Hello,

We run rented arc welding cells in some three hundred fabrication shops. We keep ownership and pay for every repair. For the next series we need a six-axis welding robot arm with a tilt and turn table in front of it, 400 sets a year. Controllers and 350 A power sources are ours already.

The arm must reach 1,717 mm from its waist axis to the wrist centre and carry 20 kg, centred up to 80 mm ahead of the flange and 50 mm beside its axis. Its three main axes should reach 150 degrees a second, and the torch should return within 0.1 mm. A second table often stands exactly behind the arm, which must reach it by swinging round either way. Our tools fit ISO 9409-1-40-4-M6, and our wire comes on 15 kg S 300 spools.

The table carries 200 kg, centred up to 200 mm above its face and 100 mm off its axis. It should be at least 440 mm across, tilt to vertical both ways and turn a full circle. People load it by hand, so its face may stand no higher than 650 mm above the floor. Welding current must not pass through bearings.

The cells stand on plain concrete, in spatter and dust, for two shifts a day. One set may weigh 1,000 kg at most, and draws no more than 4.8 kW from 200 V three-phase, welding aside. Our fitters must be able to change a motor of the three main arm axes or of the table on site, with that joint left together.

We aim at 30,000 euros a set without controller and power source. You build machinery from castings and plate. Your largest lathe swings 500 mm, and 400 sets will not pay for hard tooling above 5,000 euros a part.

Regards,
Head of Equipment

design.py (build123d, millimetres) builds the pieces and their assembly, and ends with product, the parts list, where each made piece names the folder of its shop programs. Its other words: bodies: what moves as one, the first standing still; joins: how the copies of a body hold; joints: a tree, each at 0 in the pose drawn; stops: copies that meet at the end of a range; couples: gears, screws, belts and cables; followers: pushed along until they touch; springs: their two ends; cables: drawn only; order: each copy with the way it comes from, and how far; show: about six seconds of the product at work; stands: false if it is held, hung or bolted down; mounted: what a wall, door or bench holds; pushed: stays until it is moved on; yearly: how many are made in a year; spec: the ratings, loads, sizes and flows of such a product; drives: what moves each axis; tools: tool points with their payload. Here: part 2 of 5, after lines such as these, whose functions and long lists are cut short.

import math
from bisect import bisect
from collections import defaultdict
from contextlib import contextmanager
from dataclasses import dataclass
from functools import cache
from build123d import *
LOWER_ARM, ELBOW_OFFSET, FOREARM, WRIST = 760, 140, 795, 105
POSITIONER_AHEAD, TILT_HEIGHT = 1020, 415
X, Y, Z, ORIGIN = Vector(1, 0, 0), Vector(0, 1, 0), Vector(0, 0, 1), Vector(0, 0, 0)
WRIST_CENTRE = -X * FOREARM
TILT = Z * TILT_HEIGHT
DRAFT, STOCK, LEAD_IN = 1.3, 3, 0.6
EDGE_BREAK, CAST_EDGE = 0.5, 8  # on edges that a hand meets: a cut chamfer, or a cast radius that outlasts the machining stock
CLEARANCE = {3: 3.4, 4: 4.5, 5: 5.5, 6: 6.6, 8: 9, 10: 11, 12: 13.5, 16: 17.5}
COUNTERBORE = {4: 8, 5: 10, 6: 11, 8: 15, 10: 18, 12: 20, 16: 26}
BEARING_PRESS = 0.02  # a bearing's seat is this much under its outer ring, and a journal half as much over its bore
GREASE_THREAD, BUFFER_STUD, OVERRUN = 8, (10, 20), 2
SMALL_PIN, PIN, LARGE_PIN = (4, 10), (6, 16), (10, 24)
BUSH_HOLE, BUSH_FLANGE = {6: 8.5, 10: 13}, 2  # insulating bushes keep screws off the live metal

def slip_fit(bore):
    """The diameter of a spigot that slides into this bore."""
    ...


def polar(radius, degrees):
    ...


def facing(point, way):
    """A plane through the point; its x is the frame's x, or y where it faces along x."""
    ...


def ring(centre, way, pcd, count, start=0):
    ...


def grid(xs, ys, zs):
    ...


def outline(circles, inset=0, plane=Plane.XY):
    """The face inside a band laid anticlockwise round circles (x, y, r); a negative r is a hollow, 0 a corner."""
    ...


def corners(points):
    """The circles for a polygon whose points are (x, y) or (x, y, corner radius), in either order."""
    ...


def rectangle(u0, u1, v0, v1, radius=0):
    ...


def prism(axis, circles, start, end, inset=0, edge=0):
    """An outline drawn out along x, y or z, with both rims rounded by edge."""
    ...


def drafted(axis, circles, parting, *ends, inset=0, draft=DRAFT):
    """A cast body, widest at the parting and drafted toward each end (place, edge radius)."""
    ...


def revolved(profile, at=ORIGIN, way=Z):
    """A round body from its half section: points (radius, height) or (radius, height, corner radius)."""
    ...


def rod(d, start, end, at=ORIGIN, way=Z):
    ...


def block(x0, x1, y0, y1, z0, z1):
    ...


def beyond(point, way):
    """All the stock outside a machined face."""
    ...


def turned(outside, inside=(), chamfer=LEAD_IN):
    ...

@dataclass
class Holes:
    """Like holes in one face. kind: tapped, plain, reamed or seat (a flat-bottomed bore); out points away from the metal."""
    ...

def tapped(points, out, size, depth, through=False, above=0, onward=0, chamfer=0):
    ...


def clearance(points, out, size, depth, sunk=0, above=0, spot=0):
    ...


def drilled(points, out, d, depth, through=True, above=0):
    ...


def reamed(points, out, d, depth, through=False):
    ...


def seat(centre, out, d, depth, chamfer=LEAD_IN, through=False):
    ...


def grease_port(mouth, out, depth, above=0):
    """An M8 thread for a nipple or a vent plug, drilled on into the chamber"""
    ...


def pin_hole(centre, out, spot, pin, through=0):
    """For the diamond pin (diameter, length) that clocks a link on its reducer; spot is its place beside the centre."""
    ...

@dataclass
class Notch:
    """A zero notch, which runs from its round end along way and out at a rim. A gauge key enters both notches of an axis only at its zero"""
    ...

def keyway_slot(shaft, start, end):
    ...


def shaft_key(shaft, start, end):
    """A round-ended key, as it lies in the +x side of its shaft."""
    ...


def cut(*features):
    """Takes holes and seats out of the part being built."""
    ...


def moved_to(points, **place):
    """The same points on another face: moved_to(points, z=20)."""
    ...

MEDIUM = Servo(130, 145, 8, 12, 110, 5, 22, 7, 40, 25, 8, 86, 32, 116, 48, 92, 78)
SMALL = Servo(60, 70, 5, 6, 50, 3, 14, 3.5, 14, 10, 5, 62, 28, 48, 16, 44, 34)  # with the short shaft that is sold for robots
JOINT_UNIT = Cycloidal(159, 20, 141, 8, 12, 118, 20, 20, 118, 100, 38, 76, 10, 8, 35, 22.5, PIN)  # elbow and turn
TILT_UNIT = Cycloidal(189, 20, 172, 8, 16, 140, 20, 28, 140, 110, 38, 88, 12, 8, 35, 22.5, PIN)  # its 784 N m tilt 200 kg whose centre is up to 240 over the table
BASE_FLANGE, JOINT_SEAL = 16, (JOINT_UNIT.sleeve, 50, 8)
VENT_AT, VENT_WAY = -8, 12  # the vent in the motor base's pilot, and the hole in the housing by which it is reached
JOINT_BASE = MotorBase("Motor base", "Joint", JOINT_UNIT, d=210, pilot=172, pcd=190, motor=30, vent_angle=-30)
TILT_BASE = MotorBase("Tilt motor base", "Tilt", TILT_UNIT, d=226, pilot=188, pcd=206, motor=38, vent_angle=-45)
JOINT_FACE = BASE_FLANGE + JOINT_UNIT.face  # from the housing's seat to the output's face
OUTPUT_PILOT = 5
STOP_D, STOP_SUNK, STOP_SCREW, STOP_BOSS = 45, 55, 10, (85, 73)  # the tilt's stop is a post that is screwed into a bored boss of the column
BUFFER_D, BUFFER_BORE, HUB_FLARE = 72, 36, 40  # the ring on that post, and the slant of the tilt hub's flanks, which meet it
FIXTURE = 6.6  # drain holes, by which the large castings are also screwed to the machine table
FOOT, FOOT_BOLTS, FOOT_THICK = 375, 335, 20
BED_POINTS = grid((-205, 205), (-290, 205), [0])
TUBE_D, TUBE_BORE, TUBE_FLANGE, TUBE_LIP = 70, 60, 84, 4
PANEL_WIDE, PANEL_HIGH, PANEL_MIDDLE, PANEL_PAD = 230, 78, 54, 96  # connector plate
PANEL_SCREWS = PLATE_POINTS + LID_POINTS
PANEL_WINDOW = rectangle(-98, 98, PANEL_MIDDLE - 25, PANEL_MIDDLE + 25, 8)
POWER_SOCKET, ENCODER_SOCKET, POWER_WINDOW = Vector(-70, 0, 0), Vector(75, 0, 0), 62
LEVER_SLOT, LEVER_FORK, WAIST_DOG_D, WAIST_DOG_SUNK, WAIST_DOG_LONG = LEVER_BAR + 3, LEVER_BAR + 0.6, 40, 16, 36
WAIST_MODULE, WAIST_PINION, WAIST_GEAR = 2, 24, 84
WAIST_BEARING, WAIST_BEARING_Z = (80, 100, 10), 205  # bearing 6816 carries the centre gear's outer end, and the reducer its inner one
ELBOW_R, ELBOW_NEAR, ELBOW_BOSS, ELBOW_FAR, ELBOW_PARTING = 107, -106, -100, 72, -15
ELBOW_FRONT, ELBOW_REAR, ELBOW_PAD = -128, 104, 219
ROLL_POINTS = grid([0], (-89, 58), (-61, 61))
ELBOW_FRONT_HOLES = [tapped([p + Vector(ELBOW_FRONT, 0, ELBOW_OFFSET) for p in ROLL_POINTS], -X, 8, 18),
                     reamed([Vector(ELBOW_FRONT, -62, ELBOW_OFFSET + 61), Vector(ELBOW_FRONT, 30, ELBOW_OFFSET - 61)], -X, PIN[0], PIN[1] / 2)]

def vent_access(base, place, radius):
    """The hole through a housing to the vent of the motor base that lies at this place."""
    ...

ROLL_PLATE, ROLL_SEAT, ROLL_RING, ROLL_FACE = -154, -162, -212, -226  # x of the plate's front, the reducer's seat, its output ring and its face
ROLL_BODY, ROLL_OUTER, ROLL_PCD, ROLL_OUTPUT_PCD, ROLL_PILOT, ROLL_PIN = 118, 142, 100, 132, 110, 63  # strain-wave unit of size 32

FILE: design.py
ROLL_MODULE, ROLL_PINION, ROLL_GEAR, ROLL_CHAMBER = 1.5, 30, 50, 21
ROLL_MOTOR_Y = -ROLL_MODULE * (ROLL_PINION + ROLL_GEAR) / 2
ROLL_BACK = X * ELBOW_FRONT
ROLL_PLATE_POINTS, ROLL_PLATE_PINS = grid([ELBOW_FRONT], (-84, 38), (-38, 38)), grid([ELBOW_FRONT], [-42], (-38, 38))  # the pins fix the gears' centres and the seal's
ROLL_FRONT_SEATS = [seat(X * (ROLL_FACE + 1), -X, ROLL_OUTER + 2, 21, 0), seat(X * (ROLL_FACE + 22), -X, ROLL_BODY, ROLL_SEAT - ROLL_FACE - 22)]
ROLL_CORNER_HOLES = clearance(moved_to(ROLL_POINTS, x=ROLL_PLATE), -X, 8, ELBOW_FRONT - ROLL_PLATE, sunk=9)
ROLL_BACK_SEATS = [seat(ROLL_BACK, X, 84, ROLL_CHAMBER, 0), seat(ROLL_BACK + Y * ROLL_MOTOR_Y, X, 56, ROLL_CHAMBER, 0), seat(ROLL_BACK - X * ROLL_CHAMBER, X, 70, 14, 0, True)]
ROLL_REDUCER_HOLES = clearance(ring(ROLL_BACK, X, ROLL_PCD, 8, 22.5), X, 6, ELBOW_FRONT - ROLL_SEAT, sunk=27.5)
ROLL_BACK_HOLES = [tapped(ROLL_PLATE_POINTS, X, 5, 11.5), reamed(ROLL_PLATE_PINS, X, PIN[0], PIN[1] / 2),
                   reamed([p - Z * ELBOW_OFFSET for p in ELBOW_FRONT_HOLES[1].points], X, PIN[0], PIN[1] / 2 + 0.5)]
ROLL_GREASE_PORTS = [grease_port(Vector(-139, 77.8, 0), Y, 37, above=0.5), grease_port(Vector(-139, ROLL_MOTOR_Y, -77.5), -Z, 51, above=1)]
ROLL_NOTCH = Notch(Vector(ROLL_FACE + 1, 0, -ROLL_OUTER / 2 + 3), -X, -Z, 10)


@cache
def roll_housing_casting():
    back = ELBOW_FRONT + STOCK
    with BuildPart() as body:
        add(drafted("x", rectangle(ELBOW_NEAR + 1, 78, -78, 78, 14), back, (ROLL_PLATE, 4)))
        add(revolved([(0, ROLL_PLATE + 6), (76.5, ROLL_PLATE + 6), (74.5, ROLL_FACE - 2), (0, ROLL_FACE - 2)], way=X))
    return body.part


@cache
def roll_housing_room():
    return revolved([(0, ELBOW_FRONT + STOCK), (31, ELBOW_FRONT + STOCK), (31, ROLL_SEAT - STOCK), (55, ROLL_SEAT - STOCK, 3), (56, ROLL_FACE - 2), (0, ROLL_FACE - 2)], way=X)


def make_roll_housing():
    with BuildPart() as housing:
        add(roll_housing_casting())
        add(roll_housing_room(), mode=Mode.SUBTRACT)
        add([beyond(ROLL_BACK, X), beyond(X * (ROLL_FACE + 1), -X)], mode=Mode.SUBTRACT)
        cut(*ROLL_FRONT_SEATS, *ROLL_BACK_SEATS, ROLL_CORNER_HOLES, ROLL_REDUCER_HOLES, *ROLL_BACK_HOLES, *ROLL_GREASE_PORTS, ROLL_NOTCH)
    return housing.part


# ================================================================ forearm and its covers
FORE_HALF, FORK_HALF, FORE_CROWN, FORE_TAIL = 55, 46, 3.5, -428
FORE_SIDE = [(-FOREARM, 0, 55), (FORE_TAIL, 0, 50)]
BEND_CENTRES, FLANGE_CENTRES = 190, 290  # of the two belts
WRIST_MOTORS = {1: -FOREARM + BEND_CENTRES, -1: -FOREARM + FLANGE_CENTRES}  # x of the motor on the far (1) and the near (-1) side
PLATE_SCREWS = (41, 26)
BEND_BODY, BEND_OUTER, BEND_PCD, TRUNNION_BEARING = 72, 93, 84, (60, 78, 10)  # strain-wave unit of size 20; bearing 6812
COVER_POINTS = grid((-716, -555, -440), [0], (-44.5, 44.5)) + [Vector(FORE_TAIL + 44.5, 0, 0)]
FORE_ROOT = [seat(X * ROLL_FACE, X, ROLL_PILOT, 4), tapped(ring(X * ROLL_FACE, X, ROLL_OUTPUT_PCD, 12, 15), X, 5, 12), pin_hole(X * ROLL_FACE, X, Y * ROLL_PIN, PIN)]
FORE_NOTCHES = [Notch(Vector(ROLL_FACE, 0, -69), X, -Z, 10), Notch(WRIST_CENTRE + Vector(-53, -FORE_HALF, 0), -Y, -X, 6, 8, 3)]


def forearm_side_holes(side):
    motor = WRIST_MOTORS[side]
    return [tapped(moved_to(COVER_POINTS, y=side * FORE_HALF), Y * side, 4, 7),
            tapped(grid((motor - PLATE_SCREWS[0], motor + PLATE_SCREWS[0]), [side * FORE_HALF], (-PLATE_SCREWS[1], PLATE_SCREWS[1])), Y * side, 4, 10, True),
            seat(WRIST_CENTRE + Y * side * FORE_HALF, Y * side, BEND_BODY if side > 0 else TRUNNION_BEARING[1] - BEARING_PRESS, FORE_HALF - FORK_HALF, through=True)]


FORE_FAR = forearm_side_holes(1) + [tapped(ring(WRIST_CENTRE + Y * FORE_HALF, Y, BEND_PCD, 6), Y, 4, FORE_HALF - FORK_HALF, True)]
FORE_NEAR = forearm_side_holes(-1)


@cache
def forearm_casting():
    root, shoulder = ROLL_FACE + 6, -257
    with BuildPart() as trunk:
        loft([outline(FORE_SIDE, inset, Plane.XZ.offset(y)) for y, inset in ((-61, 0.5), (0, -FORE_CROWN), (61, 0.5))])
    with BuildPart() as body:
        add(trunk.part)
        add(revolved([(0, root), (73, root), (73, shoulder, 4), (63, shoulder - 1, 3), (50, -350, 200), (46, FORE_TAIL - 10), (0, FORE_TAIL - 10)], way=X))
        for angle in range(0, 360, 90):  # ribs of the neck; those at the sides run on to the covers
            y, z = polar(1, angle)
            start, end = Vector(shoulder + 8, 56 * y, 56 * z), Vector(-395, 40 * y, 26 * z)
            add(Solid.make_cone(15, 14, (end - start).length, facing(start, end - start)))
        add(drafted("z", corners([(-900, -59, 5), (-366, -59, 5), (-340, -90, 5), (ROLL_FACE + 4.5, -90, 5), (ROLL_FACE + 4.5, 90, 5), (-340, 90, 5), (-366, 59, 5), (-900, 59, 5)]),
                    0, (-76, 0), (76, 0)), mode=Mode.INTERSECT)
    return body.part


@cache
def forearm_room():
    with BuildPart() as room:
        add(revolved([(0, ROLL_FACE + 6), (36, ROLL_FACE + 6), (36, -244), (52, -252, 4), (41, -350), (38, FORE_TAIL - 12), (0, FORE_TAIL - 12)], way=X))
        add(prism("y", corners([(FORE_TAIL + 2, -41, 14), (FORE_TAIL + 2, 41, 14), (-664, 41, 14), (-696, 11, 14), (-696, -11, 14), (-664, -41, 14)]), -FORK_HALF, FORK_HALF, edge=10))
        for x in WRIST_MOTORS.values():
            add(prism("y", rectangle(x - 35, x + 35, -33, 33, 6), -61, 61))
    return room.part


@cache
def forearm_fork():
    gap = corners([(-860, -70), (-653, -70), (-705, -15, 20), (-705, 15, 20), (-653, 70), (-860, 70)])
    with BuildPart() as fork:
        add(prism("y", gap, -FORK_HALF, FORK_HALF))
        add(rod(BEND_BODY - 8, -61, 61, WRIST_CENTRE, Y))
    return fork.part


def make_forearm():
    with BuildPart() as arm:
        add(forearm_casting())
        add([forearm_room(), forearm_fork()], mode=Mode.SUBTRACT)
        add([block(-900, -372, side * FORE_HALF, side * 70, -70, 70) for side in (1, -1)], mode=Mode.SUBTRACT)
        add(beyond(X * ROLL_FACE, X), mode=Mode.SUBTRACT)
        cut(*FORE_ROOT, *FORE_FAR, *FORE_NEAR, *FORE_NOTCHES)
    return arm.part


COVER_FLANGE, COVER_OUTER, COVER_WALL = FORE_HALF + 4, 80, 4
COVER_DISH = [(-FOREARM, 0, 53.5), (-728, -69.5, -30), (FORE_TAIL, 0, 39.5), (-728, 69.5, -30)]
COVER_SCREWS = clearance(moved_to(COVER_POINTS, y=COVER_FLANGE), Y, 4, COVER_FLANGE - FORE_HALF)


@cache
def forearm_cover_casting():
    with BuildPart() as body:
        add(drafted("y", FORE_SIDE, FORE_HALF - 2, (COVER_FLANGE, 1), inset=-0.3))
        add(drafted("y", COVER_DISH, FORE_HALF - 2, (COVER_OUTER, 10)))
    return body.part


@cache
def forearm_cover_room():
    return drafted("y", COVER_DISH, FORE_HALF - 2, (COVER_OUTER - COVER_WALL, 6), inset=COVER_WALL)


def make_forearm_cover():
    with BuildPart() as cover:
        add(forearm_cover_casting())
        add([forearm_cover_room(), beyond(Y * FORE_HALF, -Y)], mode=Mode.SUBTRACT)
        cut(COVER_SCREWS)
    return cover.part


# ================================================================ wrist body, about the wrist centre
WRIST_R, WRIST_NEAR, WRIST_NOSE = 44, -45, -62
BEND_FACE, BEND_OUTPUT, BEND_OUTPUT_PCD, MITRE_CHAMBER, MITRE_FLOOR = 32, 56, 30, 42, 25
FLANGE_SPIGOT, FLANGE_OUTER, FLANGE_PCD, FLANGE_FACE, FLANGE_OUTPUT = 48, 80, 70, -90, 44  # strain-wave unit of size 17
TRUNNION_PCD = 50
WRIST_FAR_SIDE = [seat(Y * 43, Y, BEND_BODY + 3, 43 - BEND_FACE - 2.5, 0), seat(Y * (BEND_FACE + 2.5), Y, BEND_OUTPUT, 2.5)]
WRIST_OUTPUT_HOLES = clearance(ring(Y * MITRE_FLOOR, -Y, BEND_OUTPUT_PCD, 8, 22.5), -Y, 6, BEND_FACE - MITRE_FLOOR)
BEND_PIN = X * 24
WRIST_PIN = reamed([Y * BEND_FACE + BEND_PIN], Y, SMALL_PIN[0], SMALL_PIN[1] / 2)
WRIST_GREASE_PORTS = [grease_port(X * WRIST_R, X, 24), grease_port(Vector(-30, 0, -41.5), -Z, 27, above=1)]
WRIST_NOTCH = Notch(Vector(WRIST_NOSE + 9, WRIST_NEAR + 2, 0), -Y, -X, 12, 5, 3)  # it serves the bend and the flange
WRIST_NEAR_SIDE = [seat(Y * WRIST_NEAR, -Y, MITRE_CHAMBER, MITRE_FLOOR - WRIST_NEAR), tapped(ring(Y * WRIST_NEAR, -Y, TRUNNION_PCD, 4, 45), -Y, 4, 9)]
WRIST_FRONT = [seat(X * WRIST_NOSE, -X, FLANGE_SPIGOT, 20), seat(X * (WRIST_NOSE + 20), -X, 35, 32, 0), tapped(ring(X * WRIST_NOSE, -X, FLANGE_PCD, 6, 30), -X, 4, 9)]


@cache
def wrist_body_casting():
    with BuildPart() as body:
        add(revolved([(0, -52), (WRIST_R - 8, -52), (WRIST_R, -40, 6), (WRIST_R, 40, 6), (WRIST_R - 8, 50), (0, 50)], way=Y))
        add(revolved([(0, -70), (41.5, -70), (42.5, -8), (0, -8)], way=X))
        add(drafted("z", rectangle(WRIST_NOSE - 4, 60, WRIST_NEAR - 4, 47, 4), 0, (-50, 0), (50, 0)), mode=Mode.INTERSECT)
    return body.part


@cache
def wrist_body_room():
    with BuildPart() as room:
        add(revolved([(0, -52), (18, -52), (18, MITRE_FLOOR - STOCK, 3), (0, MITRE_FLOOR - STOCK)], way=Y))
        add(rod(29, -70, -10, way=X))
    return room.part


def make_wrist_body():
    with BuildPart() as wrist:
        add(wrist_body_casting())
        add(wrist_body_room(), mode=Mode.SUBTRACT)
        add([beyond(Y * 43, Y), beyond(Y * WRIST_NEAR, -Y), beyond(X * WRIST_NOSE, -X)], mode=Mode.SUBTRACT)
        add(revolved([(32, WRIST_NEAR), (60, WRIST_NEAR), (60, -43), (32, -43)], way=Y), mode=Mode.SUBTRACT)  # the bearing's outer ring runs free
        cut(*WRIST_FAR_SIDE, *WRIST_NEAR_SIDE, *WRIST_FRONT, WRIST_OUTPUT_HOLES, WRIST_PIN, *WRIST_GREASE_PORTS, WRIST_NOTCH)
    return wrist.part


# ================================================================ positioner: bed and columns
BED_TOP, BED_UNDER, BED_NEAR, BED_FAR, BED_HALF = 100, 78, -430, 345, 174
COLUMN_INNER, IDLE_INNER, IDLE_OUTER, IDLE_COVER = 262, -285, -426, 4
TOE, TOE_HIGH = 40, 95  # each column flares into the bed on its inner side
IDLE_BOLTS, DRIVE_BOLTS = grid((-105, 105), (-396, -314), [BED_TOP]), grid((-105, 105), (284, 324), [BED_TOP])
IDLE_DOWELS, DRIVE_DOWELS = grid((-65, 65), [-355], [BED_TOP]), grid((-65, 65), [304], [BED_TOP])
CABLE_WAYS, CABLE_WAY = [Vector(0, -355, 0), Vector(0, 308, 0)], 44
BED_PANEL = Plane((0, BED_NEAR, PANEL_MIDDLE), X, -Y)
BED_FOOT_HOLES = drilled(moved_to(BED_POINTS, z=FOOT_THICK + 4), Z, 18, FOOT_THICK + 4)
BED_EYEBOLTS = tapped([p + Vector(0, -math.copysign(28, p.Y), FOOT_THICK + 4) for p in BED_POINTS], Z, 12, FOOT_THICK + 4, True)  # for the lifting eyes
BED_DRAINS = drilled(grid((-110, 110), (-200, 200), [BED_TOP]), Z, FIXTURE, BED_TOP - BED_UNDER)
BED_BOLT_HOLES = clearance(moved_to(IDLE_BOLTS + DRIVE_BOLTS, z=BED_UNDER), -Z, 12, BED_TOP - BED_UNDER, sunk=2)
BED_DOWEL_HOLES = reamed(IDLE_DOWELS + DRIVE_DOWELS, Z, 10, 12)
BED_PANEL_POINTS = [BED_PANEL.from_local_coords(p) for p in PANEL_SCREWS]
BED_PANEL_HOLES = [tapped([p for p in BED_PANEL_POINTS if p.Z < BED_UNDER], -Y, 5, 12, True), tapped([p for p in BED_PANEL_POINTS if p.Z > BED_UNDER], -Y, 5, 12)]
AIR_INLET = tapped([Vector(134, BED_NEAR, 40)], -Y, 10, 12, True)


@cache
def bed_casting():
    near, far = IDLE_INNER + TOE, COLUMN_INNER - TOE
    with BuildPart() as body:
        add(drafted("z", rectangle(-BED_HALF, BED_HALF, BED_NEAR - 40, BED_FAR + 40, 30), -STOCK, (BED_TOP + STOCK, 0), draft=11))
        add(drafted("z", rectangle(-200, 200, BED_NEAR - 5.5, BED_FAR + 2, 8), -STOCK, (BED_TOP + 9, 0)), mode=Mode.INTERSECT)
        add(prism("x", corners([(near + 2, 110), (near + 16, BED_TOP - 6), (far - 16, BED_TOP - 6), (far - 2, 110)]), -200, 200), mode=Mode.SUBTRACT)
        flanks = body.faces().sort_by(Axis.X)
        fillet([edge for flank in (flanks[0], flanks[-1]) for edge in flank.edges() if edge.center().Z > 0], CAST_EDGE)
        for y in {p.Y for p in BED_POINTS}:
            add(drafted("z", rectangle(-230, 230, y - 42, y + 42, 16), -STOCK, (FOOT_THICK + 4, 4)))
    return body.part


@cache
def bed_room():
    with BuildPart() as room:
        add(prism("y", corners([(-160, -STOCK), (160, -STOCK), (144, BED_UNDER, 10), (-144, BED_UNDER, 10)]), BED_NEAR + 12, BED_FAR - 9))
        add([prism("y", PANEL_WINDOW, BED_NEAR - 8, BED_NEAR + 22), rod(POWER_WINDOW, -22, 8, BED_PANEL.from_local_coords(POWER_SOCKET), -Y)])
        add([rod(CABLE_WAY, BED_UNDER - 2, BED_TOP + STOCK, way) for way in CABLE_WAYS])
    return room.part


def make_bed():
    with BuildPart() as bed:
        add(bed_casting())
        add(bed_room(), mode=Mode.SUBTRACT)
        add([beyond(ORIGIN, -Z), beyond(Z * BED_TOP, Z), beyond(Y * BED_NEAR, -Y)], mode=Mode.SUBTRACT)
        add(beyond(Vector(0, BED_NEAR + EDGE_BREAK, BED_TOP), Z - Y), mode=Mode.SUBTRACT)  # chamfer over the connector plate
        cut(BED_FOOT_HOLES, BED_EYEBOLTS, BED_DRAINS, BED_BOLT_HOLES, BED_DOWEL_HOLES, *BED_PANEL_HOLES, AIR_INLET)
    return bed.part


IDLE_ARCH = [(0, 411, 114), (450, 170, 602), (-140, BED_TOP + 6, 12), (140, BED_TOP + 6, 12), (-450, 170, 602)]
IDLE_PARTING, IDLE_BEARING = IDLE_INNER - 12, (70, 110, 20)  # bearing 6014
IDLE_COVER_HOLES = tapped([Vector(side * x, IDLE_OUTER, z) for x, z in ((73, 474), (127, 285), (100, 116)) for side in (-1, 1)], -Y, 5, 10)
IDLE_SEATS = [seat(TILT + Y * IDLE_INNER, Y, IDLE_BEARING[1] + 0.02, IDLE_BEARING[2] + 3)]  # H7: the outer ring floats, and the reducer alone locates the cradle
IDLE_NOTCH = Notch(Vector(0, IDLE_INNER, 492), Y, Z, 38)
IDLE_DRAINS = drilled(grid((-78, 78), [IDLE_INNER], (200, 390)), Y, FIXTURE, 13)
IDLE_FOOT = [tapped(IDLE_BOLTS, -Z, 12, 23), reamed(IDLE_DOWELS, -Z, 10, 14)]


def column_toe(arch, parting, face, sense):
    root, tip = face - sense * 12, face + sense * TOE
    flare = corners([(root, BED_UNDER), (tip, BED_UNDER), (tip, BED_TOP + 8, 5), (face, BED_TOP + TOE_HIGH / 2, 80), (root, BED_TOP + TOE_HIGH)])
    return drafted("y", arch, parting, (tip + sense, 0)) & prism("x", flare, -BED_HALF, BED_HALF)


@cache
def idle_column_casting():
    with BuildPart() as body:
        add(drafted("y", IDLE_ARCH, IDLE_PARTING, (IDLE_OUTER - STOCK, 0), (IDLE_INNER, 8)))
        add(column_toe(IDLE_ARCH, IDLE_PARTING, IDLE_INNER, 1))
    return body.part


@cache
def idle_column_room():
    with BuildPart() as room:
        add(prism("y", IDLE_ARCH[:2] + [(-118, 160, 34), (118, 160, 34)] + IDLE_ARCH[4:], IDLE_OUTER + 20, IDLE_INNER - 13, inset=14))
        add(prism("y", IDLE_ARCH[:2] + [(-108, 155, 44), (108, 155, 44)] + IDLE_ARCH[4:], IDLE_OUTER - STOCK, IDLE_OUTER + 21, inset=29))
        add(rod(140, IDLE_INNER - 33, IDLE_INNER, TILT, Y), mode=Mode.SUBTRACT)  # bearing boss
        add(rod(IDLE_BEARING[1] - 10, IDLE_INNER - 34, IDLE_INNER, TILT, Y))
        add(rod(CABLE_WAY, BED_TOP - 8, 150, CABLE_WAYS[0]))
    return room.part


def make_idle_column():
    with BuildPart() as column:
        add(idle_column_casting())
        add(idle_column_room(), mode=Mode.SUBTRACT)
        add([beyond(Y * IDLE_OUTER, -Y), beyond(Z * BED_TOP, -Z)], mode=Mode.SUBTRACT)
        cut(*IDLE_SEATS, IDLE_COVER_HOLES, IDLE_DRAINS, *IDLE_FOOT, IDLE_NOTCH)
    return column.part


IDLE_COVER_SCREWS = clearance(moved_to(IDLE_COVER_HOLES.points, y=IDLE_OUTER - IDLE_COVER), -Y, 5, IDLE_COVER)


def make_idle_cover():
    with BuildPart() as cover:
        add(prism("y", IDLE_ARCH[:2] + [(-140, BED_TOP + 10, 12), (140, BED_TOP + 10, 12)] + IDLE_ARCH[4:], IDLE_OUTER, IDLE_OUTER - IDLE_COVER, inset=4))
        chamfer(cover.faces().sort_by(Axis.Y)[0].edges(), EDGE_BREAK)
        cut(IDLE_COVER_SCREWS)
    return cover.part


DRIVE_TOP, DRIVE_BELLY = (0, 408, 139), (0, 255, 156)
DRIVE_ARCH = [DRIVE_TOP, DRIVE_BELLY, (-136, BED_TOP + 8, 13), (136, BED_TOP + 8, 13), DRIVE_BELLY]
TILT_SEAT, DRIVE_WALL, POST_LONG = COLUMN_INNER + BASE_FLANGE, 6, 180
DRIVE_RIM, DRIVE_END, DRIVE_GASKET = BED_FAR + 4.5, BED_FAR + POST_LONG + DRIVE_WALL, 6  # the cover seats on its posts, and its rim squeezes the gasket by a quarter
TILT_PLACE, TILT_VENT_TURN = facing(TILT + Y * TILT_SEAT, -Y).location, 90
TILT_VENT = vent_access(TILT_BASE, TILT_PLACE * Rot(0, 0, TILT_VENT_TURN), 132.7)
DRIVE_SEATS = [seat(TILT + Y * COLUMN_INNER, -Y, TILT_BASE.d + 2, BASE_FLANGE, 0), seat(TILT + Y * TILT_SEAT, -Y, TILT_BASE.pilot, 29, through=True),
               tapped(ring(TILT + Y * TILT_SEAT, -Y, TILT_BASE.pcd, 8, 22.5), -Y, 8, 16)]
TILT_HUB_R = 72
TILT_STOP = TILT + Y * COLUMN_INNER - Z * (TILT_HUB_R + BUFFER_D / 2) / math.cos(math.radians(HUB_FLARE + OVERRUN))  # the hub meets the ring 2 degrees past each end of its range
STOP_SEAT, STOP_THREAD = seat(TILT_STOP, -Y, STOP_D, STOP_SUNK), tapped([TILT_STOP + Y * STOP_SUNK], -Y, STOP_SCREW, STOP_BOSS[1] - STOP_SUNK, True)
POST_POINTS = grid((-92, 92), [BED_FAR], [290]) + grid((-60, 60), [BED_FAR], [172])
DRIVE_POST_HOLES = tapped(POST_POINTS, Y, 8, 14)
DRIVE_DRAINS = drilled(grid((-105, 105), [COLUMN_INNER], [235]) + [Vector(0, COLUMN_INNER, 160)], -Y, FIXTURE, 14)
DRIVE_FOOT = [tapped(DRIVE_BOLTS, -Z, 12, 23), reamed(DRIVE_DOWELS, -Z, 10, 14)]


@cache
def drive_column_casting():
    with BuildPart() as body:
        add(drafted("y", DRIVE_ARCH, BED_FAR + STOCK, (COLUMN_INNER, 13)))
        add(column_toe(DRIVE_ARCH, BED_FAR + STOCK, COLUMN_INNER, -1))
    return body.part


@cache
def drive_column_room():
    back, recess, pilot = BED_FAR + STOCK, TILT_BASE.d / 2 - STOCK, TILT_BASE.pilot / 2 - STOCK
    with BuildPart() as room:
        add(prism("y", [DRIVE_TOP, DRIVE_BELLY, (-112, 152, 34), (112, 152, 34), DRIVE_BELLY], COLUMN_INNER + 14, back, inset=15))
        with BuildPart(mode=Mode.SUBTRACT):  # a flange closes the corners that the cover leaves bare
            add(block(-160, 160, BED_FAR - 10, back, BED_TOP, DRIVE_BELLY[1]))
            add(prism("y", [DRIVE_BELLY], BED_FAR - 10, back, inset=16), mode=Mode.SUBTRACT)
        add(rod(TILT_BASE.d + 36, COLUMN_INNER, TILT_SEAT + 28, TILT, Y), mode=Mode.SUBTRACT)  # boss of the drive
        add(rod(STOP_BOSS[0], 0, STOP_BOSS[1], TILT_STOP, Y), mode=Mode.SUBTRACT)
        add([rod(26, COLUMN_INNER, back, Vector(p.X, 0, p.Z), Y) for p in POST_POINTS], mode=Mode.SUBTRACT)
        add(revolved([(0, COLUMN_INNER), (recess, COLUMN_INNER), (recess, TILT_SEAT - STOCK), (pilot, TILT_SEAT - STOCK), (pilot, TILT_SEAT + 30), (0, TILT_SEAT + 30)], TILT, Y))
        add(rod(CABLE_WAY, BED_TOP - 8, 140, CABLE_WAYS[1]))
    return room.part


def make_drive_column():
    with BuildPart() as column:
        add(drive_column_casting())
        add(drive_column_room(), mode=Mode.SUBTRACT)
        add([beyond(Y * BED_FAR, Y), beyond(Z * BED_TOP, -Z)], mode=Mode.SUBTRACT)
        chamfer(column.faces().group_by(Axis.Y)[-1].sort_by(SortBy.AREA)[-1].outer_wire().edges(), EDGE_BREAK)
        cut(*DRIVE_SEATS, STOP_SEAT, STOP_THREAD, DRIVE_POST_HOLES, DRIVE_DRAINS, *DRIVE_FOOT, TILT_VENT)
    return column.part


DRIVE_COVER_SCREWS = clearance(moved_to(POST_POINTS, y=DRIVE_END), Y, 8, DRIVE_WALL, sunk=1.5, spot=18)  # the heads bear on spot faces


@cache
def drive_cover_casting():
    return drafted("y", [DRIVE_TOP, DRIVE_BELLY], DRIVE_RIM - STOCK, (DRIVE_END, 24))


@cache
def drive_cover_room():
    return drafted("y", [DRIVE_TOP, DRIVE_BELLY], DRIVE_RIM - STOCK, (DRIVE_END - DRIVE_WALL, 24 - DRIVE_WALL), inset=DRIVE_WALL)


def make_drive_cover():
    with BuildPart() as cover:
        add(drive_cover_casting())
        add([drive_cover_room(), beyond(Y * DRIVE_RIM, -Y)], mode=Mode.SUBTRACT)
        cut(DRIVE_COVER_SCREWS)
    return cover.part


# ================================================================ cradle
CRADLE_TOP, CRADLE_BOTTOM, CRADLE_RIM, DRUM_R, TURN_SEAT = 505, 322, 200, 150, 441
CRADLE_END = COLUMN_INNER - TILT_UNIT.face + OUTPUT_PILOT
END_WALL = 19
CRADLE_WALL = CRADLE_END - END_WALL
HATCH_ANGLE, HATCH_SPAN, HATCH_Z = 208, 28, (332, 456)
HATCH_LAND = DRUM_R + 1.5
BRUSH_TRACK = 178
BRUSHES = [Vector(*polar(BRUSH_TRACK, angle), CRADLE_TOP) for angle in (-21, -7, 7, 21)]
# The cradle's far end lies on a hub, which is screwed to the reducer in the open
CRADLE_ARM, TILT_HUB, TILT_HUB_TOP = [(0, TILT_HEIGHT, TILT_HUB_R), (79, CRADLE_TOP, 0), (-79, CRADLE_TOP, 0)], 25, 475
TILT_HUB_INNER, TILT_HUB_MIDDLE = CRADLE_END - TILT_HUB, CRADLE_END - TILT_HUB / 2
HUB_APEX = TILT_HEIGHT - TILT_HUB_R / math.sin(math.radians(HUB_FLARE))  # where its flanks would meet
HUB_EAR = (TILT_HUB_TOP - HUB_APEX) * math.tan(math.radians(HUB_FLARE))
TILT_HUB_OUTLINE = corners([(0, HUB_APEX, TILT_HUB_R), (HUB_EAR, TILT_HUB_TOP, 6), (-HUB_EAR, TILT_HUB_TOP, 6)])
TILT_HUB_POINTS, TILT_HUB_DOWELS = grid((-64, -42, 42, 64), [TILT_HUB_MIDDLE], [TILT_HUB_TOP]), grid((-27, 27), [TILT_HUB_MIDDLE], [TILT_HUB_TOP])
BRUSH_HOLDER, CAN_PCD, TRUNNION_SPIGOT, TRUNNION_FLANGE_PCD = 32, 228, 60, 100
HOSE_ANGLE, HOSE_BUSH, CLIP_ANGLE = 166, 14, -7
HOSE_PORT = Vector(*polar(DRUM_R + 0.7, HOSE_ANGLE), 462)
CLIP_SCREWS = [Vector(*polar(DRUM_R - under, CLIP_ANGLE), z) for under, z in ((1.8, 346), (1, 384))]  # of the splice, and of the brushes' leads
radial = lambda angle: Vector(*polar(1, angle))
CRADLE_SEATS = [seat(Z * (TURN_SEAT + STOCK), Z, JOINT_BASE.d + 2, STOCK, 0), seat(Z * TURN_SEAT, Z, JOINT_BASE.pilot, 19, through=True),
                tapped(ring(Z * TURN_SEAT, Z, JOINT_BASE.pcd, 8, 22.5), Z, 8, 19, True), Holes("seat", BRUSHES, Z, BRUSH_HOLDER, 26, True, chamfer=LEAD_IN)]
CRADLE_DRAINS = drilled(ring(Z * CRADLE_TOP, Z, 372, 2, 35) + ring(Z * CRADLE_TOP, Z, 372, 2, 145), Z, FIXTURE, 20)
CRADLE_CAN_HOLES = tapped(ring(Z * CRADLE_BOTTOM, -Z, CAN_PCD, 4, 45), -Z, 5, 15, True)
CRADLE_DRIVE_END = [clearance(moved_to(TILT_HUB_POINTS, z=CRADLE_TOP), Z, 10, CRADLE_TOP - TILT_HUB_TOP, sunk=10.5), reamed(moved_to(TILT_HUB_DOWELS, z=CRADLE_TOP), Z, PIN[0], CRADLE_TOP - TILT_HUB_TOP, True)]
CRADLE_IDLE_END = [seat(TILT - Y * CRADLE_END, -Y, TRUNNION_SPIGOT, END_WALL, through=True), tapped(ring(TILT - Y * CRADLE_END, -Y, TRUNNION_FLANGE_PCD, 6, 30), -Y, 8, END_WALL, True)]
HATCH_POINTS = [(HATCH_ANGLE + turn, z) for turn in (-23, 23) for z in (342, 446)]
CRADLE_HATCH_HOLES = [tapped([radial(a) * HATCH_LAND + Z * z], radial(a), 5, 17, True) for a, z in HATCH_POINTS]
CRADLE_HOSE_HOLE = drilled([HOSE_PORT], radial(HOSE_ANGLE), HOSE_BUSH, 15, above=1)
CRADLE_CLIP_HOLES = tapped(CLIP_SCREWS, radial(CLIP_ANGLE), 6, 14, True, above=1)

CRADLE_NOTCH = Notch(Vector(0, -CRADLE_END, 492), -Y, Z, 18)  # it serves the tilt and the turn
TURN_PLACE = Pos(0, 0, TURN_SEAT)
TURN_VENT = vent_access(JOINT_BASE, TURN_PLACE, DRUM_R)
TILT_HUB_SEAT = seat(TILT + Y * CRADLE_END, Y, TILT_UNIT.output, OUTPUT_PILOT)
TILT_HUB_SCREWS = clearance(ring(TILT + Y * TILT_HUB_INNER, -Y, TILT_UNIT.output_pcd, TILT_UNIT.output_screws, TILT_UNIT.output_start), -Y, TILT_UNIT.output_screw, TILT_HUB - OUTPUT_PILOT)
TILT_HUB_FLOOR = TILT + Y * (CRADLE_END - OUTPUT_PILOT)
TILT_HUB_PIN, TILT_GREASE_PORT = pin_hole(TILT_HUB_FLOOR, Y, TILT_UNIT.pin_spot, TILT_UNIT.pin), grease_port(TILT_HUB_FLOOR, Y, TILT_HUB - OUTPUT_PILOT)
TILT_HUB_EDGE = [tapped(TILT_HUB_POINTS, Z, 10, 18.5), reamed(TILT_HUB_DOWELS, Z, PIN[0], PIN[1] / 2)]


def make_tilt_hub():
    with BuildPart() as hub:
        add(prism("y", TILT_HUB_OUTLINE, TILT_HUB_INNER, CRADLE_END))
        cut(TILT_HUB_SEAT, TILT_HUB_SCREWS, TILT_HUB_PIN, TILT_GREASE_PORT, *TILT_HUB_EDGE)
    return hub.part


def hatch_sector(inner, outer, margin=0):
    section = outline(rectangle(inner, outer, HATCH_Z[0] - margin, HATCH_Z[1] + margin), plane=Plane.XZ)
    return Solid.revolve(section, 2 * HATCH_SPAN + margin, Axis.Z).rotate(Axis.Z, HATCH_ANGLE - HATCH_SPAN - margin / 2)


@cache
def cradle_casting():
    with BuildPart() as arms:
        add(prism("y", CRADLE_ARM, -CRADLE_END - 10, CRADLE_END + 10))
        add(drafted("z", rectangle(-100, 100, -CRADLE_END - 6, CRADLE_END + 6, 5), CRADLE_TOP, (330, 0), draft=1.1), mode=Mode.INTERSECT)
        add(prism("x", corners([(TILT_HUB_INNER - 5, 330), (TILT_HUB_INNER - 2, TILT_HUB_TOP - STOCK), (250, TILT_HUB_TOP - STOCK), (250, 330)]), -100, 100), mode=Mode.SUBTRACT)
    with BuildPart() as body:
        add(revolved([(0, CRADLE_BOTTOM - STOCK), (DRUM_R - 2.5, CRADLE_BOTTOM - STOCK, 10), (DRUM_R + 0.8, 478, 10), (CRADLE_RIM - 1, 492, 4), (CRADLE_RIM, CRADLE_TOP), (0, CRADLE_TOP)]))
        add(arms.part)
        add(hatch_sector(DRUM_R - 8, HATCH_LAND, 1))
    return body.part


@cache
def cradle_room():
    deck, floor = TURN_SEAT + STOCK, CRADLE_BOTTOM + 14
    with BuildPart() as room:
        add(revolved([(0, CRADLE_BOTTOM - STOCK), (96, CRADLE_BOTTOM - STOCK), (96, floor), (136, floor, 6), (138, 478, 6), (121, 478, 6), (120, TURN_SEAT - 18, 5),
                      (83, TURN_SEAT - 18), (83, deck), (108, deck), (109, CRADLE_TOP), (0, CRADLE_TOP)]))
        for span in ((-CRADLE_WALL, -DRUM_R - 4), (DRUM_R + 4, TILT_HUB_INNER - 4)):  # open pockets
            add(prism("z", rectangle(-59, 59, *span, 6), CRADLE_BOTTOM, CRADLE_TOP))
        add(prism("z", rectangle(-59, 59, DRUM_R + 4, CRADLE_WALL, 6), CRADLE_BOTTOM, TILT_HUB_TOP - STOCK))
        add(rod(24, 112, 144, Z * (TURN_SEAT + VENT_AT), radial(JOINT_BASE.vent_angle)), mode=Mode.SUBTRACT)  # web round the way to the vent
        add(prism("z", rectangle(115, 134, -11, 11, 6), TURN_SEAT - 20, 476).rotate(Axis.Z, HOSE_ANGLE))  # room for the air hose's bend
        add(rod(40, -DRUM_R - 8, -125, TILT - Z * 18, Y))  # cable way
        add(rod(TRUNNION_SPIGOT - 8, -CRADLE_END - 8, -CRADLE_WALL + 2, TILT, Y))
        add(prism("x", rectangle(-102, -38, 356, 416, 10), -DRUM_R - 5, -60))  # hatch
    return room.part


def make_cradle():
    with BuildPart() as cradle:
        add(cradle_casting())
        add(cradle_room(), mode=Mode.SUBTRACT)
        add([beyond(Z * CRADLE_BOTTOM, -Z), beyond(Y * CRADLE_END, Y), beyond(-Y * CRADLE_END, -Y)], mode=Mode.SUBTRACT)
        chamfer(cradle.faces().sort_by(Axis.Y)[0].outer_wire().edges() + cradle.faces().sort_by(Axis.Y)[-1].outer_wire().edges(), EDGE_BREAK)
        add(block(-100, 100, TILT_HUB_INNER - 1, CRADLE_END, TILT_HUB_TOP - 20, TILT_HUB_TOP), mode=Mode.SUBTRACT)
        cut(*CRADLE_SEATS, CRADLE_DRAINS, CRADLE_CAN_HOLES, *CRADLE_DRIVE_END, *CRADLE_IDLE_END, *CRADLE_HATCH_HOLES)
        cut(CRADLE_HOSE_HOLE, CRADLE_CLIP_HOLES, CRADLE_NOTCH, TURN_VENT)
    return cradle.part


HATCH_SHEET, HATCH_PLUG = 2, 12
HATCH_CENTRE = radial(HATCH_ANGLE) * (HATCH_LAND + HATCH_SHEET) + Z * 388
HATCH_SCREWS = [clearance([radial(a) * (HATCH_LAND + HATCH_SHEET) + Z * z], radial(a), 5, 3) for a, z in HATCH_POINTS]


def make_hatch_cover():
    with BuildPart() as cover:
        add(hatch_sector(HATCH_LAND, HATCH_LAND + HATCH_SHEET))
        cut(*HATCH_SCREWS, drilled([HATCH_CENTRE], radial(HATCH_ANGLE), HATCH_PLUG, 3))
    return cover.part


CAN_R, CAN_WALL, CAN_CORNER, CAN_LIP, CAN_LIP_R, CAN_DEEP = 105, 2, 20, 123, 2, 202  # z = 0 on the inside of its bottom
CAN_SCREWS = clearance(ring(Z * (CAN_DEEP - CAN_WALL), -Z, CAN_PCD, 4, 45), -Z, 5, CAN_WALL)


def make_motor_can():
    inner, under = CAN_R - CAN_WALL, CAN_DEEP - CAN_WALL
    with BuildPart() as can:
        add(revolved([(0, -CAN_WALL), (CAN_R, -CAN_WALL, CAN_CORNER), (CAN_R, under, CAN_LIP_R), (CAN_LIP, under), (CAN_LIP, CAN_DEEP),
                      (inner, CAN_DEEP, CAN_LIP_R + CAN_WALL), (inner, 0, CAN_CORNER - CAN_WALL), (0, 0)]))
        cut(CAN_SCREWS)
    return can.part


# ================================================================ turned pieces: (outside, inside) as steps of (diameter, from, to)
def turned_piece(steps, *holes, chamfer=LEAD_IN):
    with BuildPart() as piece:
        add(turned(*steps, chamfer))
        cut(*holes)
    return piece.part


CORD, GROOVE_DEEP, GROOVE_WIDE, GROOVE_AT = 3, 2.5, 4.2, -7  # O-rings and their grooves
TUBE_COLLAR, TUBE_WAY, TUBE_RING = TUBE_LIP - 0.1, TUBE_D + 3, 12  # the reducer seats on the base, not on the collar; its bore; the O-ring's height
CABLE_TUBE = [(TUBE_FLANGE - 0.1, 0, TUBE_COLLAR), (TUBE_WAY - 0.2, TUBE_COLLAR, 18), (TUBE_D, 18, 142)], [(TUBE_BORE, 0, 142)]
TUBE_GROOVE = (TUBE_WAY - 2 * GROOVE_DEEP, TUBE_RING - GROOVE_WIDE / 2, TUBE_RING + GROOVE_WIDE / 2)
ROLL_BORE, ROLL_TUBE_BORE, ROLL_TUBE_LONG = 31, 27, 150  # the tube is pressed into the roll reducer, and carries the harness's grip far into the forearm
ROLL_TUBE, ROLL_TUBE_END = ([(ROLL_BORE + 0.06, -18, 0), (34, 0, ROLL_TUBE_LONG)], [(ROLL_TUBE_BORE, -18, ROLL_TUBE_LONG)]), ROLL_FACE - 3 - ROLL_TUBE_LONG
STOP_SHOULDER, STOP_LONG = COLUMN_INNER - CRADLE_END, COLUMN_INNER - TILT_HUB_INNER  # from the column's face; the ring is as wide as the tilt hub
STOP_POST = [(slip_fit(STOP_D), -STOP_SUNK, STOP_SHOULDER), (BUFFER_BORE, STOP_SHOULDER, STOP_LONG)], []
STOP_POST_HOLE = clearance([Z * STOP_LONG], Z, STOP_SCREW, STOP_LONG + STOP_SUNK, sunk=40)
WAIST_DOG_STEPS = [(slip_fit(WAIST_DOG_D), 0, WAIST_DOG_LONG)], [(CLEARANCE[12], 0, WAIST_DOG_LONG - 12.5), (COUNTERBORE[12], WAIST_DOG_LONG - 12.5, WAIST_DOG_LONG)]


def make_cable_tube():
    with BuildPart() as tube:
        add(turned(*CABLE_TUBE))
        add(turned([(TUBE_WAY, *TUBE_GROOVE[1:])], [TUBE_GROOVE], 0), mode=Mode.SUBTRACT)
    return tube.part


def make_roll_tube():
    return turned_piece(ROLL_TUBE)


def make_stop_post():
    return turned_piece(STOP_POST, STOP_POST_HOLE)


def make_waist_dog():
    return turned_piece(WAIST_DOG_STEPS)


def make_motor_base():
    return turned_piece(JOINT_BASE.steps, *JOINT_BASE.holes, JOINT_BASE.vent)


def make_tilt_motor_base():
    return turned_piece(TILT_BASE.steps, *TILT_BASE.holes, TILT_BASE.vent)


MITRE_BEARING, MITRE_SEAL = (10, 22, 6), (10, 19, 7)  # bearing 6900, and the seal between the two
WRIST_SHAFT, MITRE_SEAT = MITRE_BEARING[0], MITRE_BEARING[1] - BEARING_PRESS / 2
WRIST_TRUNNION = [(slip_fit(MITRE_CHAMBER), -16, 0), (TRUNNION_BEARING[0], 0, 10.1), (64, 10.1, 13)], [(MITRE_SEAT, -16, -10), (MITRE_SEAL[1], -10, 6), (MITRE_SEAT, 6, 13)]
WRIST_TRUNNION_SCREWS = clearance(ring(Z * 13, Z, TRUNNION_PCD, 4, 45), Z, 4, 13, sunk=4.2)


def make_wrist_trunnion():
    return turned_piece(WRIST_TRUNNION, WRIST_TRUNNION_SCREWS, chamfer=0.4)


PULLEY_KEY, MITRE_KEY, KEY_GAP = 8, 14, 0.5  # the keys' lengths; a key stays this far from its shoulder, and a shaft's end from its washer
MITRE_BACK, MITRE_COLLAR = -17, 16.5  # the gear's back and the pulley's shoulder
MITRE_END = MITRE_COLLAR + KEY_GAP + PULLEY_KEY
MITRE_SHAFT = [(WRIST_SHAFT, -34, 12), (13, 12, MITRE_COLLAR), (WRIST_SHAFT, MITRE_COLLAR, MITRE_END)], []
MITRE_KEYSEATS = [(MITRE_BACK - KEY_GAP - MITRE_KEY, MITRE_BACK - KEY_GAP), (MITRE_COLLAR + KEY_GAP, MITRE_END + 2)]
MITRE_SHAFT_THREAD = tapped([Z * MITRE_END], Z, 4, 10)


def make_mitre_shaft():
    with BuildPart() as shaft:
        add(turned(*MITRE_SHAFT, 0.4))
        add([shaft_key(WRIST_SHAFT, *span) for span in MITRE_KEYSEATS], mode=Mode.SUBTRACT)
        cut(MITRE_SHAFT_THREAD)
    return shaft.part


# ISO 9409-1-40-4-M6: spigot 50, bore 25 H7, four M6 and a 6 H7 pin hole on a 40 circle. z = 0 on the reducer's output face.
FLANGE_HIGH, TOOL_PCD, TOOL_SPIGOT, TOOL_BORE, FLANGE_OUTPUT_PCD = WRIST + FLANGE_FACE, 40, 50, 25, 35
TOOL_FLANGE = [(58, -2, 8), (TOOL_SPIGOT, 8, FLANGE_HIGH)], [(FLANGE_OUTPUT, -2, 0), (TOOL_BORE, 0, FLANGE_HIGH)]
TOOL_FLANGE_SCREWS = clearance(ring(Z * FLANGE_HIGH, Z, FLANGE_OUTPUT_PCD, 8, 22.5), Z, 4, FLANGE_HIGH, sunk=6, spot=7.4)
FLANGE_PIN = -X * FLANGE_OUTPUT_PCD / 2
TOOL_FLANGE_HOLES = [TOOL_FLANGE_SCREWS, pin_hole(Z * FLANGE_HIGH, Z, FLANGE_PIN, SMALL_PIN, through=FLANGE_HIGH),
                     tapped(ring(Z * FLANGE_HIGH, Z, TOOL_PCD, 4, 45), Z, 6, 9), reamed(ring(Z * FLANGE_HIGH, Z, TOOL_PCD, 1), Z, 6, 7)]
FLANGE_NOTCH = Notch(Vector(-27.5, 0, 8), Z, -X, 5, 6, 3)


def make_tool_flange():
    return turned_piece(TOOL_FLANGE, *TOOL_FLANGE_HOLES, FLANGE_NOTCH, chamfer=0.5)


# The torch's insulating flange repeats that face 12 further out. The screws that pass it lie in cups, and its two pins lie apart. z = 0 on the tool flange's face.
INSULATOR, TOOL_PIN, TOOL_PIN_OUT = 12, (6, 12), 5.5
INSULATING_FLANGE = [(slip_fit(TOOL_BORE), -5, 0), (58, 0, INSULATOR)], [(16, -5, INSULATOR - 5.5), (TOOL_BORE, INSULATOR - 5.5, INSULATOR)]
INSULATOR_PIN = reamed(ring(Z * INSULATOR, Z, TOOL_PCD, 1, 180), Z, TOOL_PIN[0], TOOL_PIN[1] - TOOL_PIN_OUT)
INSULATOR_HOLES = [clearance(ring(Z * INSULATOR, Z, TOOL_PCD, 4, 45), Z, 6, INSULATOR), reamed(ring(ORIGIN, -Z, TOOL_PCD, 1), -Z, TOOL_PIN[0], TOOL_PIN_OUT + 0.5), INSULATOR_PIN]

SCREW_CUP_LONG, SCREW_CUP_NECK = 22, 7  # it lines a counterbore of the collision sensor
SCREW_CUP = [(BUSH_HOLE[6] - 0.2, -SCREW_CUP_NECK, 0), (14.8, 0, SCREW_CUP_LONG)], []
SCREW_CUP_HOLES = [Holes("seat", [Z * SCREW_CUP_LONG], Z, 12.8, SCREW_CUP_LONG - BUSH_FLANGE), drilled([Z * SCREW_CUP_LONG], Z, 6.2, SCREW_CUP_LONG + SCREW_CUP_NECK)]


def make_screw_cup():
    return turned_piece(SCREW_CUP, *SCREW_CUP_HOLES, chamfer=0.3)


def make_insulating_flange():
    return turned_piece(INSULATING_FLANGE, *INSULATOR_HOLES)


IDLE_JOURNAL = -IDLE_INNER - CRADLE_END + 2
IDLE_TRUNNION = ([(slip_fit(TRUNNION_SPIGOT), -8, 0), (116, 0, 14), (78, 14, IDLE_JOURNAL), (IDLE_BEARING[0] + BEARING_PRESS / 2, IDLE_JOURNAL, IDLE_JOURNAL + 22)],
                 [(44, -8, IDLE_JOURNAL + 22)])
IDLE_TRUNNION_SCREWS = clearance(ring(Z * 14, Z, TRUNNION_FLANGE_PCD, 6, 30), Z, 8, 14)


def make_idle_trunnion():
    return turned_piece(IDLE_TRUNNION, IDLE_TRUNNION_SCREWS)


# The table, its insulator and its hub; z = 0 on the turn reducer's output face.
HUB_D, HUB_TOP, TABLE_UNDER, TABLE_TOP, TABLE_BORE, TABLE_PCD = 200, 17, 25, 47, 125, 170
TABLE_D = 498  # a 500 blank is all that the lathe swings
TABLE_HUB = [(HUB_D, -OUTPUT_PILOT, HUB_TOP)], [(JOINT_UNIT.output, -OUTPUT_PILOT, 0), (0, 0, HUB_TOP)]
TABLE_HUB_SCREWS = clearance(ring(Z * HUB_TOP, Z, JOINT_UNIT.output_pcd, JOINT_UNIT.output_screws, JOINT_UNIT.output_start), Z, JOINT_UNIT.output_screw, HUB_TOP, sunk=10.5)
TURN_GREASE_PORT, TABLE_HUB_PIN = grease_port(Z * HUB_TOP, Z, HUB_TOP), pin_hole(Z * HUB_TOP, Z, JOINT_UNIT.pin_spot, JOINT_UNIT.pin, through=HUB_TOP)
TABLE_PIN, TABLE_PINS = (16, 40), ring(Z * TABLE_UNDER, Z, TABLE_PCD, 2, 30)  # two dowels in the hub drive the table, through phenolic cups
TABLE_CUP_SEATS = Holes("seat", TABLE_PINS, -Z, 24, 15, chamfer=LEAD_IN)
DOWEL_CUP = [(TABLE_CUP_SEATS.d + 0.08, 0.2, TABLE_CUP_SEATS.depth)], [(TABLE_PIN[0] + 0.08, 0.2, 12.5), (0, 12.5, TABLE_CUP_SEATS.depth)]  # the bore closes as the cup is pressed in
TABLE_HUB_DOWELS = reamed(moved_to(TABLE_PINS, z=HUB_TOP), Z, TABLE_PIN[0], HUB_TOP + OUTPUT_PILOT, True)
TABLE_HUB_HOLES = [TABLE_HUB_SCREWS, TABLE_HUB_PIN, TABLE_HUB_DOWELS, tapped(ring(Z * HUB_TOP, Z, TABLE_PCD, 6), Z, 10, HUB_TOP + OUTPUT_PILOT, True)]
TABLE_INSULATOR = [(210, HUB_TOP - 3, TABLE_UNDER), (TABLE_BORE - 0.1, TABLE_UNDER, TABLE_UNDER + 3)], [(HUB_D + 0.2, HUB_TOP - 3, HUB_TOP), (44, HUB_TOP, TABLE_UNDER + 3)]
TABLE_INSULATOR_HOLES = [clearance(ring(Z * TABLE_UNDER, Z, TABLE_PCD, 6), Z, 10, TABLE_UNDER - HUB_TOP), drilled(TABLE_PINS, Z, TABLE_PIN[0] + 0.5, TABLE_UNDER - HUB_TOP)]
TABLE = [(TABLE_D, TABLE_UNDER, TABLE_TOP)], [(TABLE_BORE, TABLE_UNDER, TABLE_TOP)]
TABLE_SINK = 14.5
TABLE_SCREWS = drilled(ring(Z * (TABLE_TOP - TABLE_SINK), Z, TABLE_PCD, 6), Z, BUSH_HOLE[10], TABLE_TOP - TABLE_UNDER - TABLE_SINK, above=TABLE_SINK)
TABLE_SINKS = Holes("seat", ring(Z * TABLE_TOP, Z, TABLE_PCD, 6), Z, 24, TABLE_SINK, chamfer=EDGE_BREAK)  # silicone caps keep spatter out of them
TABLE_FIXTURE_HOLES = tapped(ring(Z * TABLE_TOP, Z, 280, 8, 22.5) + ring(Z * TABLE_TOP, Z, 440, 8), Z, 12, TABLE_TOP - TABLE_UNDER, True, chamfer=EDGE_BREAK)
TABLE_FIXTURE_EXITS = Holes("plain", moved_to(TABLE_FIXTURE_HOLES.points, z=TABLE_UNDER), -Z, TABLE_FIXTURE_HOLES.d, 2 * EDGE_BREAK, True, chamfer=EDGE_BREAK)
TABLE_RINGS, TABLE_RING = (112, 165, 196), (4, 1)  # radii of the centring rings; their width and depth
TABLE_NOTCH = Notch(Vector(0, 5 - TABLE_D / 2, TABLE_UNDER), -Z, -Y, 10)
SLIP_RING, SLIP_RING_HALF = 3, 28  # the brushes run on a copper ring under the table
SLIP_RING_POINTS = ring(Z * TABLE_UNDER, -Z, 2 * BRUSH_TRACK - 40, 6) + ring(Z * TABLE_UNDER, -Z, 2 * BRUSH_TRACK + 40, 6, 30)
TABLE_RING_HOLES, SLIP_RING_SCREWS = tapped(SLIP_RING_POINTS, -Z, 5, 11), clearance(moved_to(SLIP_RING_POINTS, z=TABLE_UNDER - SLIP_RING), -Z, 5, SLIP_RING)


def make_table_hub():
    return turned_piece(TABLE_HUB, *TABLE_HUB_HOLES, TURN_GREASE_PORT)


def make_table_insulator():
    return turned_piece(TABLE_INSULATOR, *TABLE_INSULATOR_HOLES)


def make_dowel_cup():
    return turned_piece(DOWEL_CUP)


def make_table():
    wide, deep = TABLE_RING
    flank = [(wide / 2, TABLE_TOP - deep), (wide / 2, TABLE_TOP - EDGE_BREAK), (wide / 2 + EDGE_BREAK, TABLE_TOP)]
    with BuildPart() as table:
        add(turned(*TABLE, 1))
        add([revolved([(r + side * half, z) for side in (1, -1) for half, z in flank[::side]]) for r in TABLE_RINGS], mode=Mode.SUBTRACT)
        cut(TABLE_SCREWS, TABLE_SINKS, TABLE_CUP_SEATS, TABLE_FIXTURE_HOLES, TABLE_FIXTURE_EXITS, TABLE_RING_HOLES, TABLE_NOTCH)
    return table.part


def make_slip_ring():
    with BuildPart() as track:
        with BuildSketch(Plane.XY.offset(TABLE_UNDER)):
            Circle(BRUSH_TRACK + SLIP_RING_HALF)
            Circle(BRUSH_TRACK - SLIP_RING_HALF, mode=Mode.SUBTRACT)
        extrude(amount=-SLIP_RING)
        chamfer(track.faces().sort_by(Axis.Z)[0].edges(), EDGE_BREAK)
        cut(SLIP_RING_SCREWS)
    return track.part


# The welding return: four copper-graphite brushes share 350 A, at 19 A a square centimetre. z = 0 on the cradle's top
BRUSH_D, BRUSH_TOP, BRUSH_UNDER, BRUSH_FLOOR, BRUSH_STEM = 24, TURN_SEAT + JOINT_FACE + TABLE_UNDER - SLIP_RING - CRADLE_TOP, -16, -38, -48
BRUSH_SLEEVE = [(BRUSH_HOLDER + 0.08, -42, 0), (40, 0, 5)], [(17, -42, BRUSH_FLOOR), (BRUSH_D + 0.2, BRUSH_FLOOR, 5)]
BRUSH_GIVE = 3  # for the cast seat and the run-out of the table; the spring follows the brush's wear
RETURN_BRUSH = [(16, BRUSH_STEM, BRUSH_FLOOR + BRUSH_GIVE), (18.5, BRUSH_FLOOR + BRUSH_GIVE, BRUSH_UNDER), (BRUSH_D, BRUSH_UNDER, BRUSH_TOP)], []
BRUSH_SPRING = dict(wire=1.6, outer=23, active_coils=4, free_length=34, fitted_length=BRUSH_UNDER - BRUSH_FLOOR)


def make_brush_holder():
    return turned_piece(BRUSH_SLEEVE)


def coil(wire, outer, fitted_length, **_):
    with BuildPart() as spring:
        with BuildSketch():
            Circle(outer / 2)
            Circle(outer / 2 - wire, mode=Mode.SUBTRACT)
        extrude(amount=fitted_length)
    return spring.part


def make_brush_spring():
    return coil(**BRUSH_SPRING)


# ================================================================ gears and pulleys
PRESSURE_ANGLE, BACKLASH = 20, 0.06  # backlash in modules, off each wheel


def flank(module, teeth, radius):
    """Half the angle that an involute tooth fills at this radius."""
    base, involute = module * teeth / 2 * math.cos(math.radians(PRESSURE_ANGLE)), lambda a: math.tan(a) - a
    return (math.pi / 2 - BACKLASH) / teeth + involute(math.radians(PRESSURE_ANGLE)) - involute(math.acos(min(base / radius, 1)))


def spur_face(module, teeth, height):
    pitch = module * teeth / 2
    root, tip = pitch - 1.25 * module, pitch + 1.1 * module  # the blank sets the tips
    foot = max(root, pitch * math.cos(math.radians(PRESSURE_ANGLE)))
    spot = lambda k, side, r: Vector(*polar(r, math.degrees(math.tau * k / teeth + side * flank(module, teeth, r))), height)
    edges = []
    for k in range(teeth):
        for side in (-1, 1):
            edges.append(Edge.make_three_point_arc(*(spot(k, side, r) for r in (foot, (2 * foot + tip) / 3, tip))))
            if foot > root:
                edges.append(Edge.make_line(spot(k, side, root), spot(k, side, foot)))
        edges.append(Edge.make_three_point_arc(spot(k, -1, tip), spot(k, 0, tip), spot(k, 1, tip)))
        edges.append(Edge.make_three_point_arc(spot(k, 1, root), spot(k + 0.5, 0, root), spot(k + 1, -1, root)))
    return Face(Wire.combine(edges)[0])


@dataclass
class Spur:
    module: float
    teeth: int
    start: float
    end: float
    bores: tuple  # steps; the first sits on the shaft
    hub: tuple = ()
    keyed: bool = False

    @property
    def bore(self):
        return self.bores[0][0]

    @property
    def steps(self):
        return sorted([*self.hub, (self.module * (self.teeth + 2), self.start, self.end)], key=lambda step: step[1]), list(self.bores)


def spur_gear(gear, *holes):
    with BuildPart() as wheel:
        extrude(spur_face(gear.module, gear.teeth, gear.start - 0.1), amount=gear.end - gear.start + 0.2, dir=Z)
        for d, start, end in gear.hub:
            add(rod(d + 1, start, end))
        add(turned(*gear.steps), mode=Mode.INTERSECT)
        if gear.keyed:
            add(keyway_slot(*gear.bores[0]), mode=Mode.SUBTRACT)
        cut(*holes)
    return wheel.part


def hub_bore(servo):
    """A hub on a motor is keyed, and an end screw and washer draw it against the shaft's shoulder."""
    return servo.shaft, servo.shoulder, servo.shaft_long + KEY_GAP


END_WASHER = {4: (4.3, 14, 1.5), 5: (5.3, 18, 2), 8: (8.4, 28, 2.5)}
WAIST_GEAR_Z, WAIST_GEAR_PCD, ROLL_GEAR_PCD, ROLL_SHAFT = 186, 96, 57, 45
WAIST_JOURNAL = (WAIST_BEARING[0] + BEARING_PRESS / 2, WAIST_BEARING_Z - WAIST_GEAR_Z, WAIST_BEARING_Z - WAIST_GEAR_Z + WAIST_BEARING[2])
WAIST_WHEEL = Spur(WAIST_MODULE, WAIST_GEAR, 0, 18, ((82, 0, 6), (TUBE_WAY, 6, WAIST_JOURNAL[2])), ((84, 18, WAIST_JOURNAL[1]), WAIST_JOURNAL))
WAIST_WHEEL_SCREWS = clearance(ring(Z * 18, Z, WAIST_GEAR_PCD, 6), Z, 6, 18, sunk=6.5)
WAIST_DRIVER = Spur(WAIST_MODULE, WAIST_PINION, 20.5, hub_bore(MEDIUM)[2], (hub_bore(MEDIUM),), ((36, MEDIUM.shoulder, 20.5),), keyed=True)
ROLL_WHEEL = Spur(ROLL_MODULE, ROLL_GEAR, 0, 12, ((ROLL_SHAFT, 0, 12),))
ROLL_WHEEL_SCREWS = clearance(ring(Z * 12, Z, ROLL_GEAR_PCD, 4), Z, 4, 12, sunk=4.5)
ROLL_DRIVER = Spur(ROLL_MODULE, ROLL_PINION, 13, 25, (hub_bore(SMALL), (END_WASHER[SMALL.end_screw][1] + 2, hub_bore(SMALL)[2], 25)), ((30, SMALL.shoulder, 13),), keyed=True)


def make_waist_gear():
    return spur_gear(WAIST_WHEEL, WAIST_WHEEL_SCREWS)


def make_waist_pinion():
    return spur_gear(WAIST_DRIVER)


def make_roll_gear():
    return spur_gear(ROLL_WHEEL, ROLL_WHEEL_SCREWS)


def make_roll_pinion():
    return spur_gear(ROLL_DRIVER)
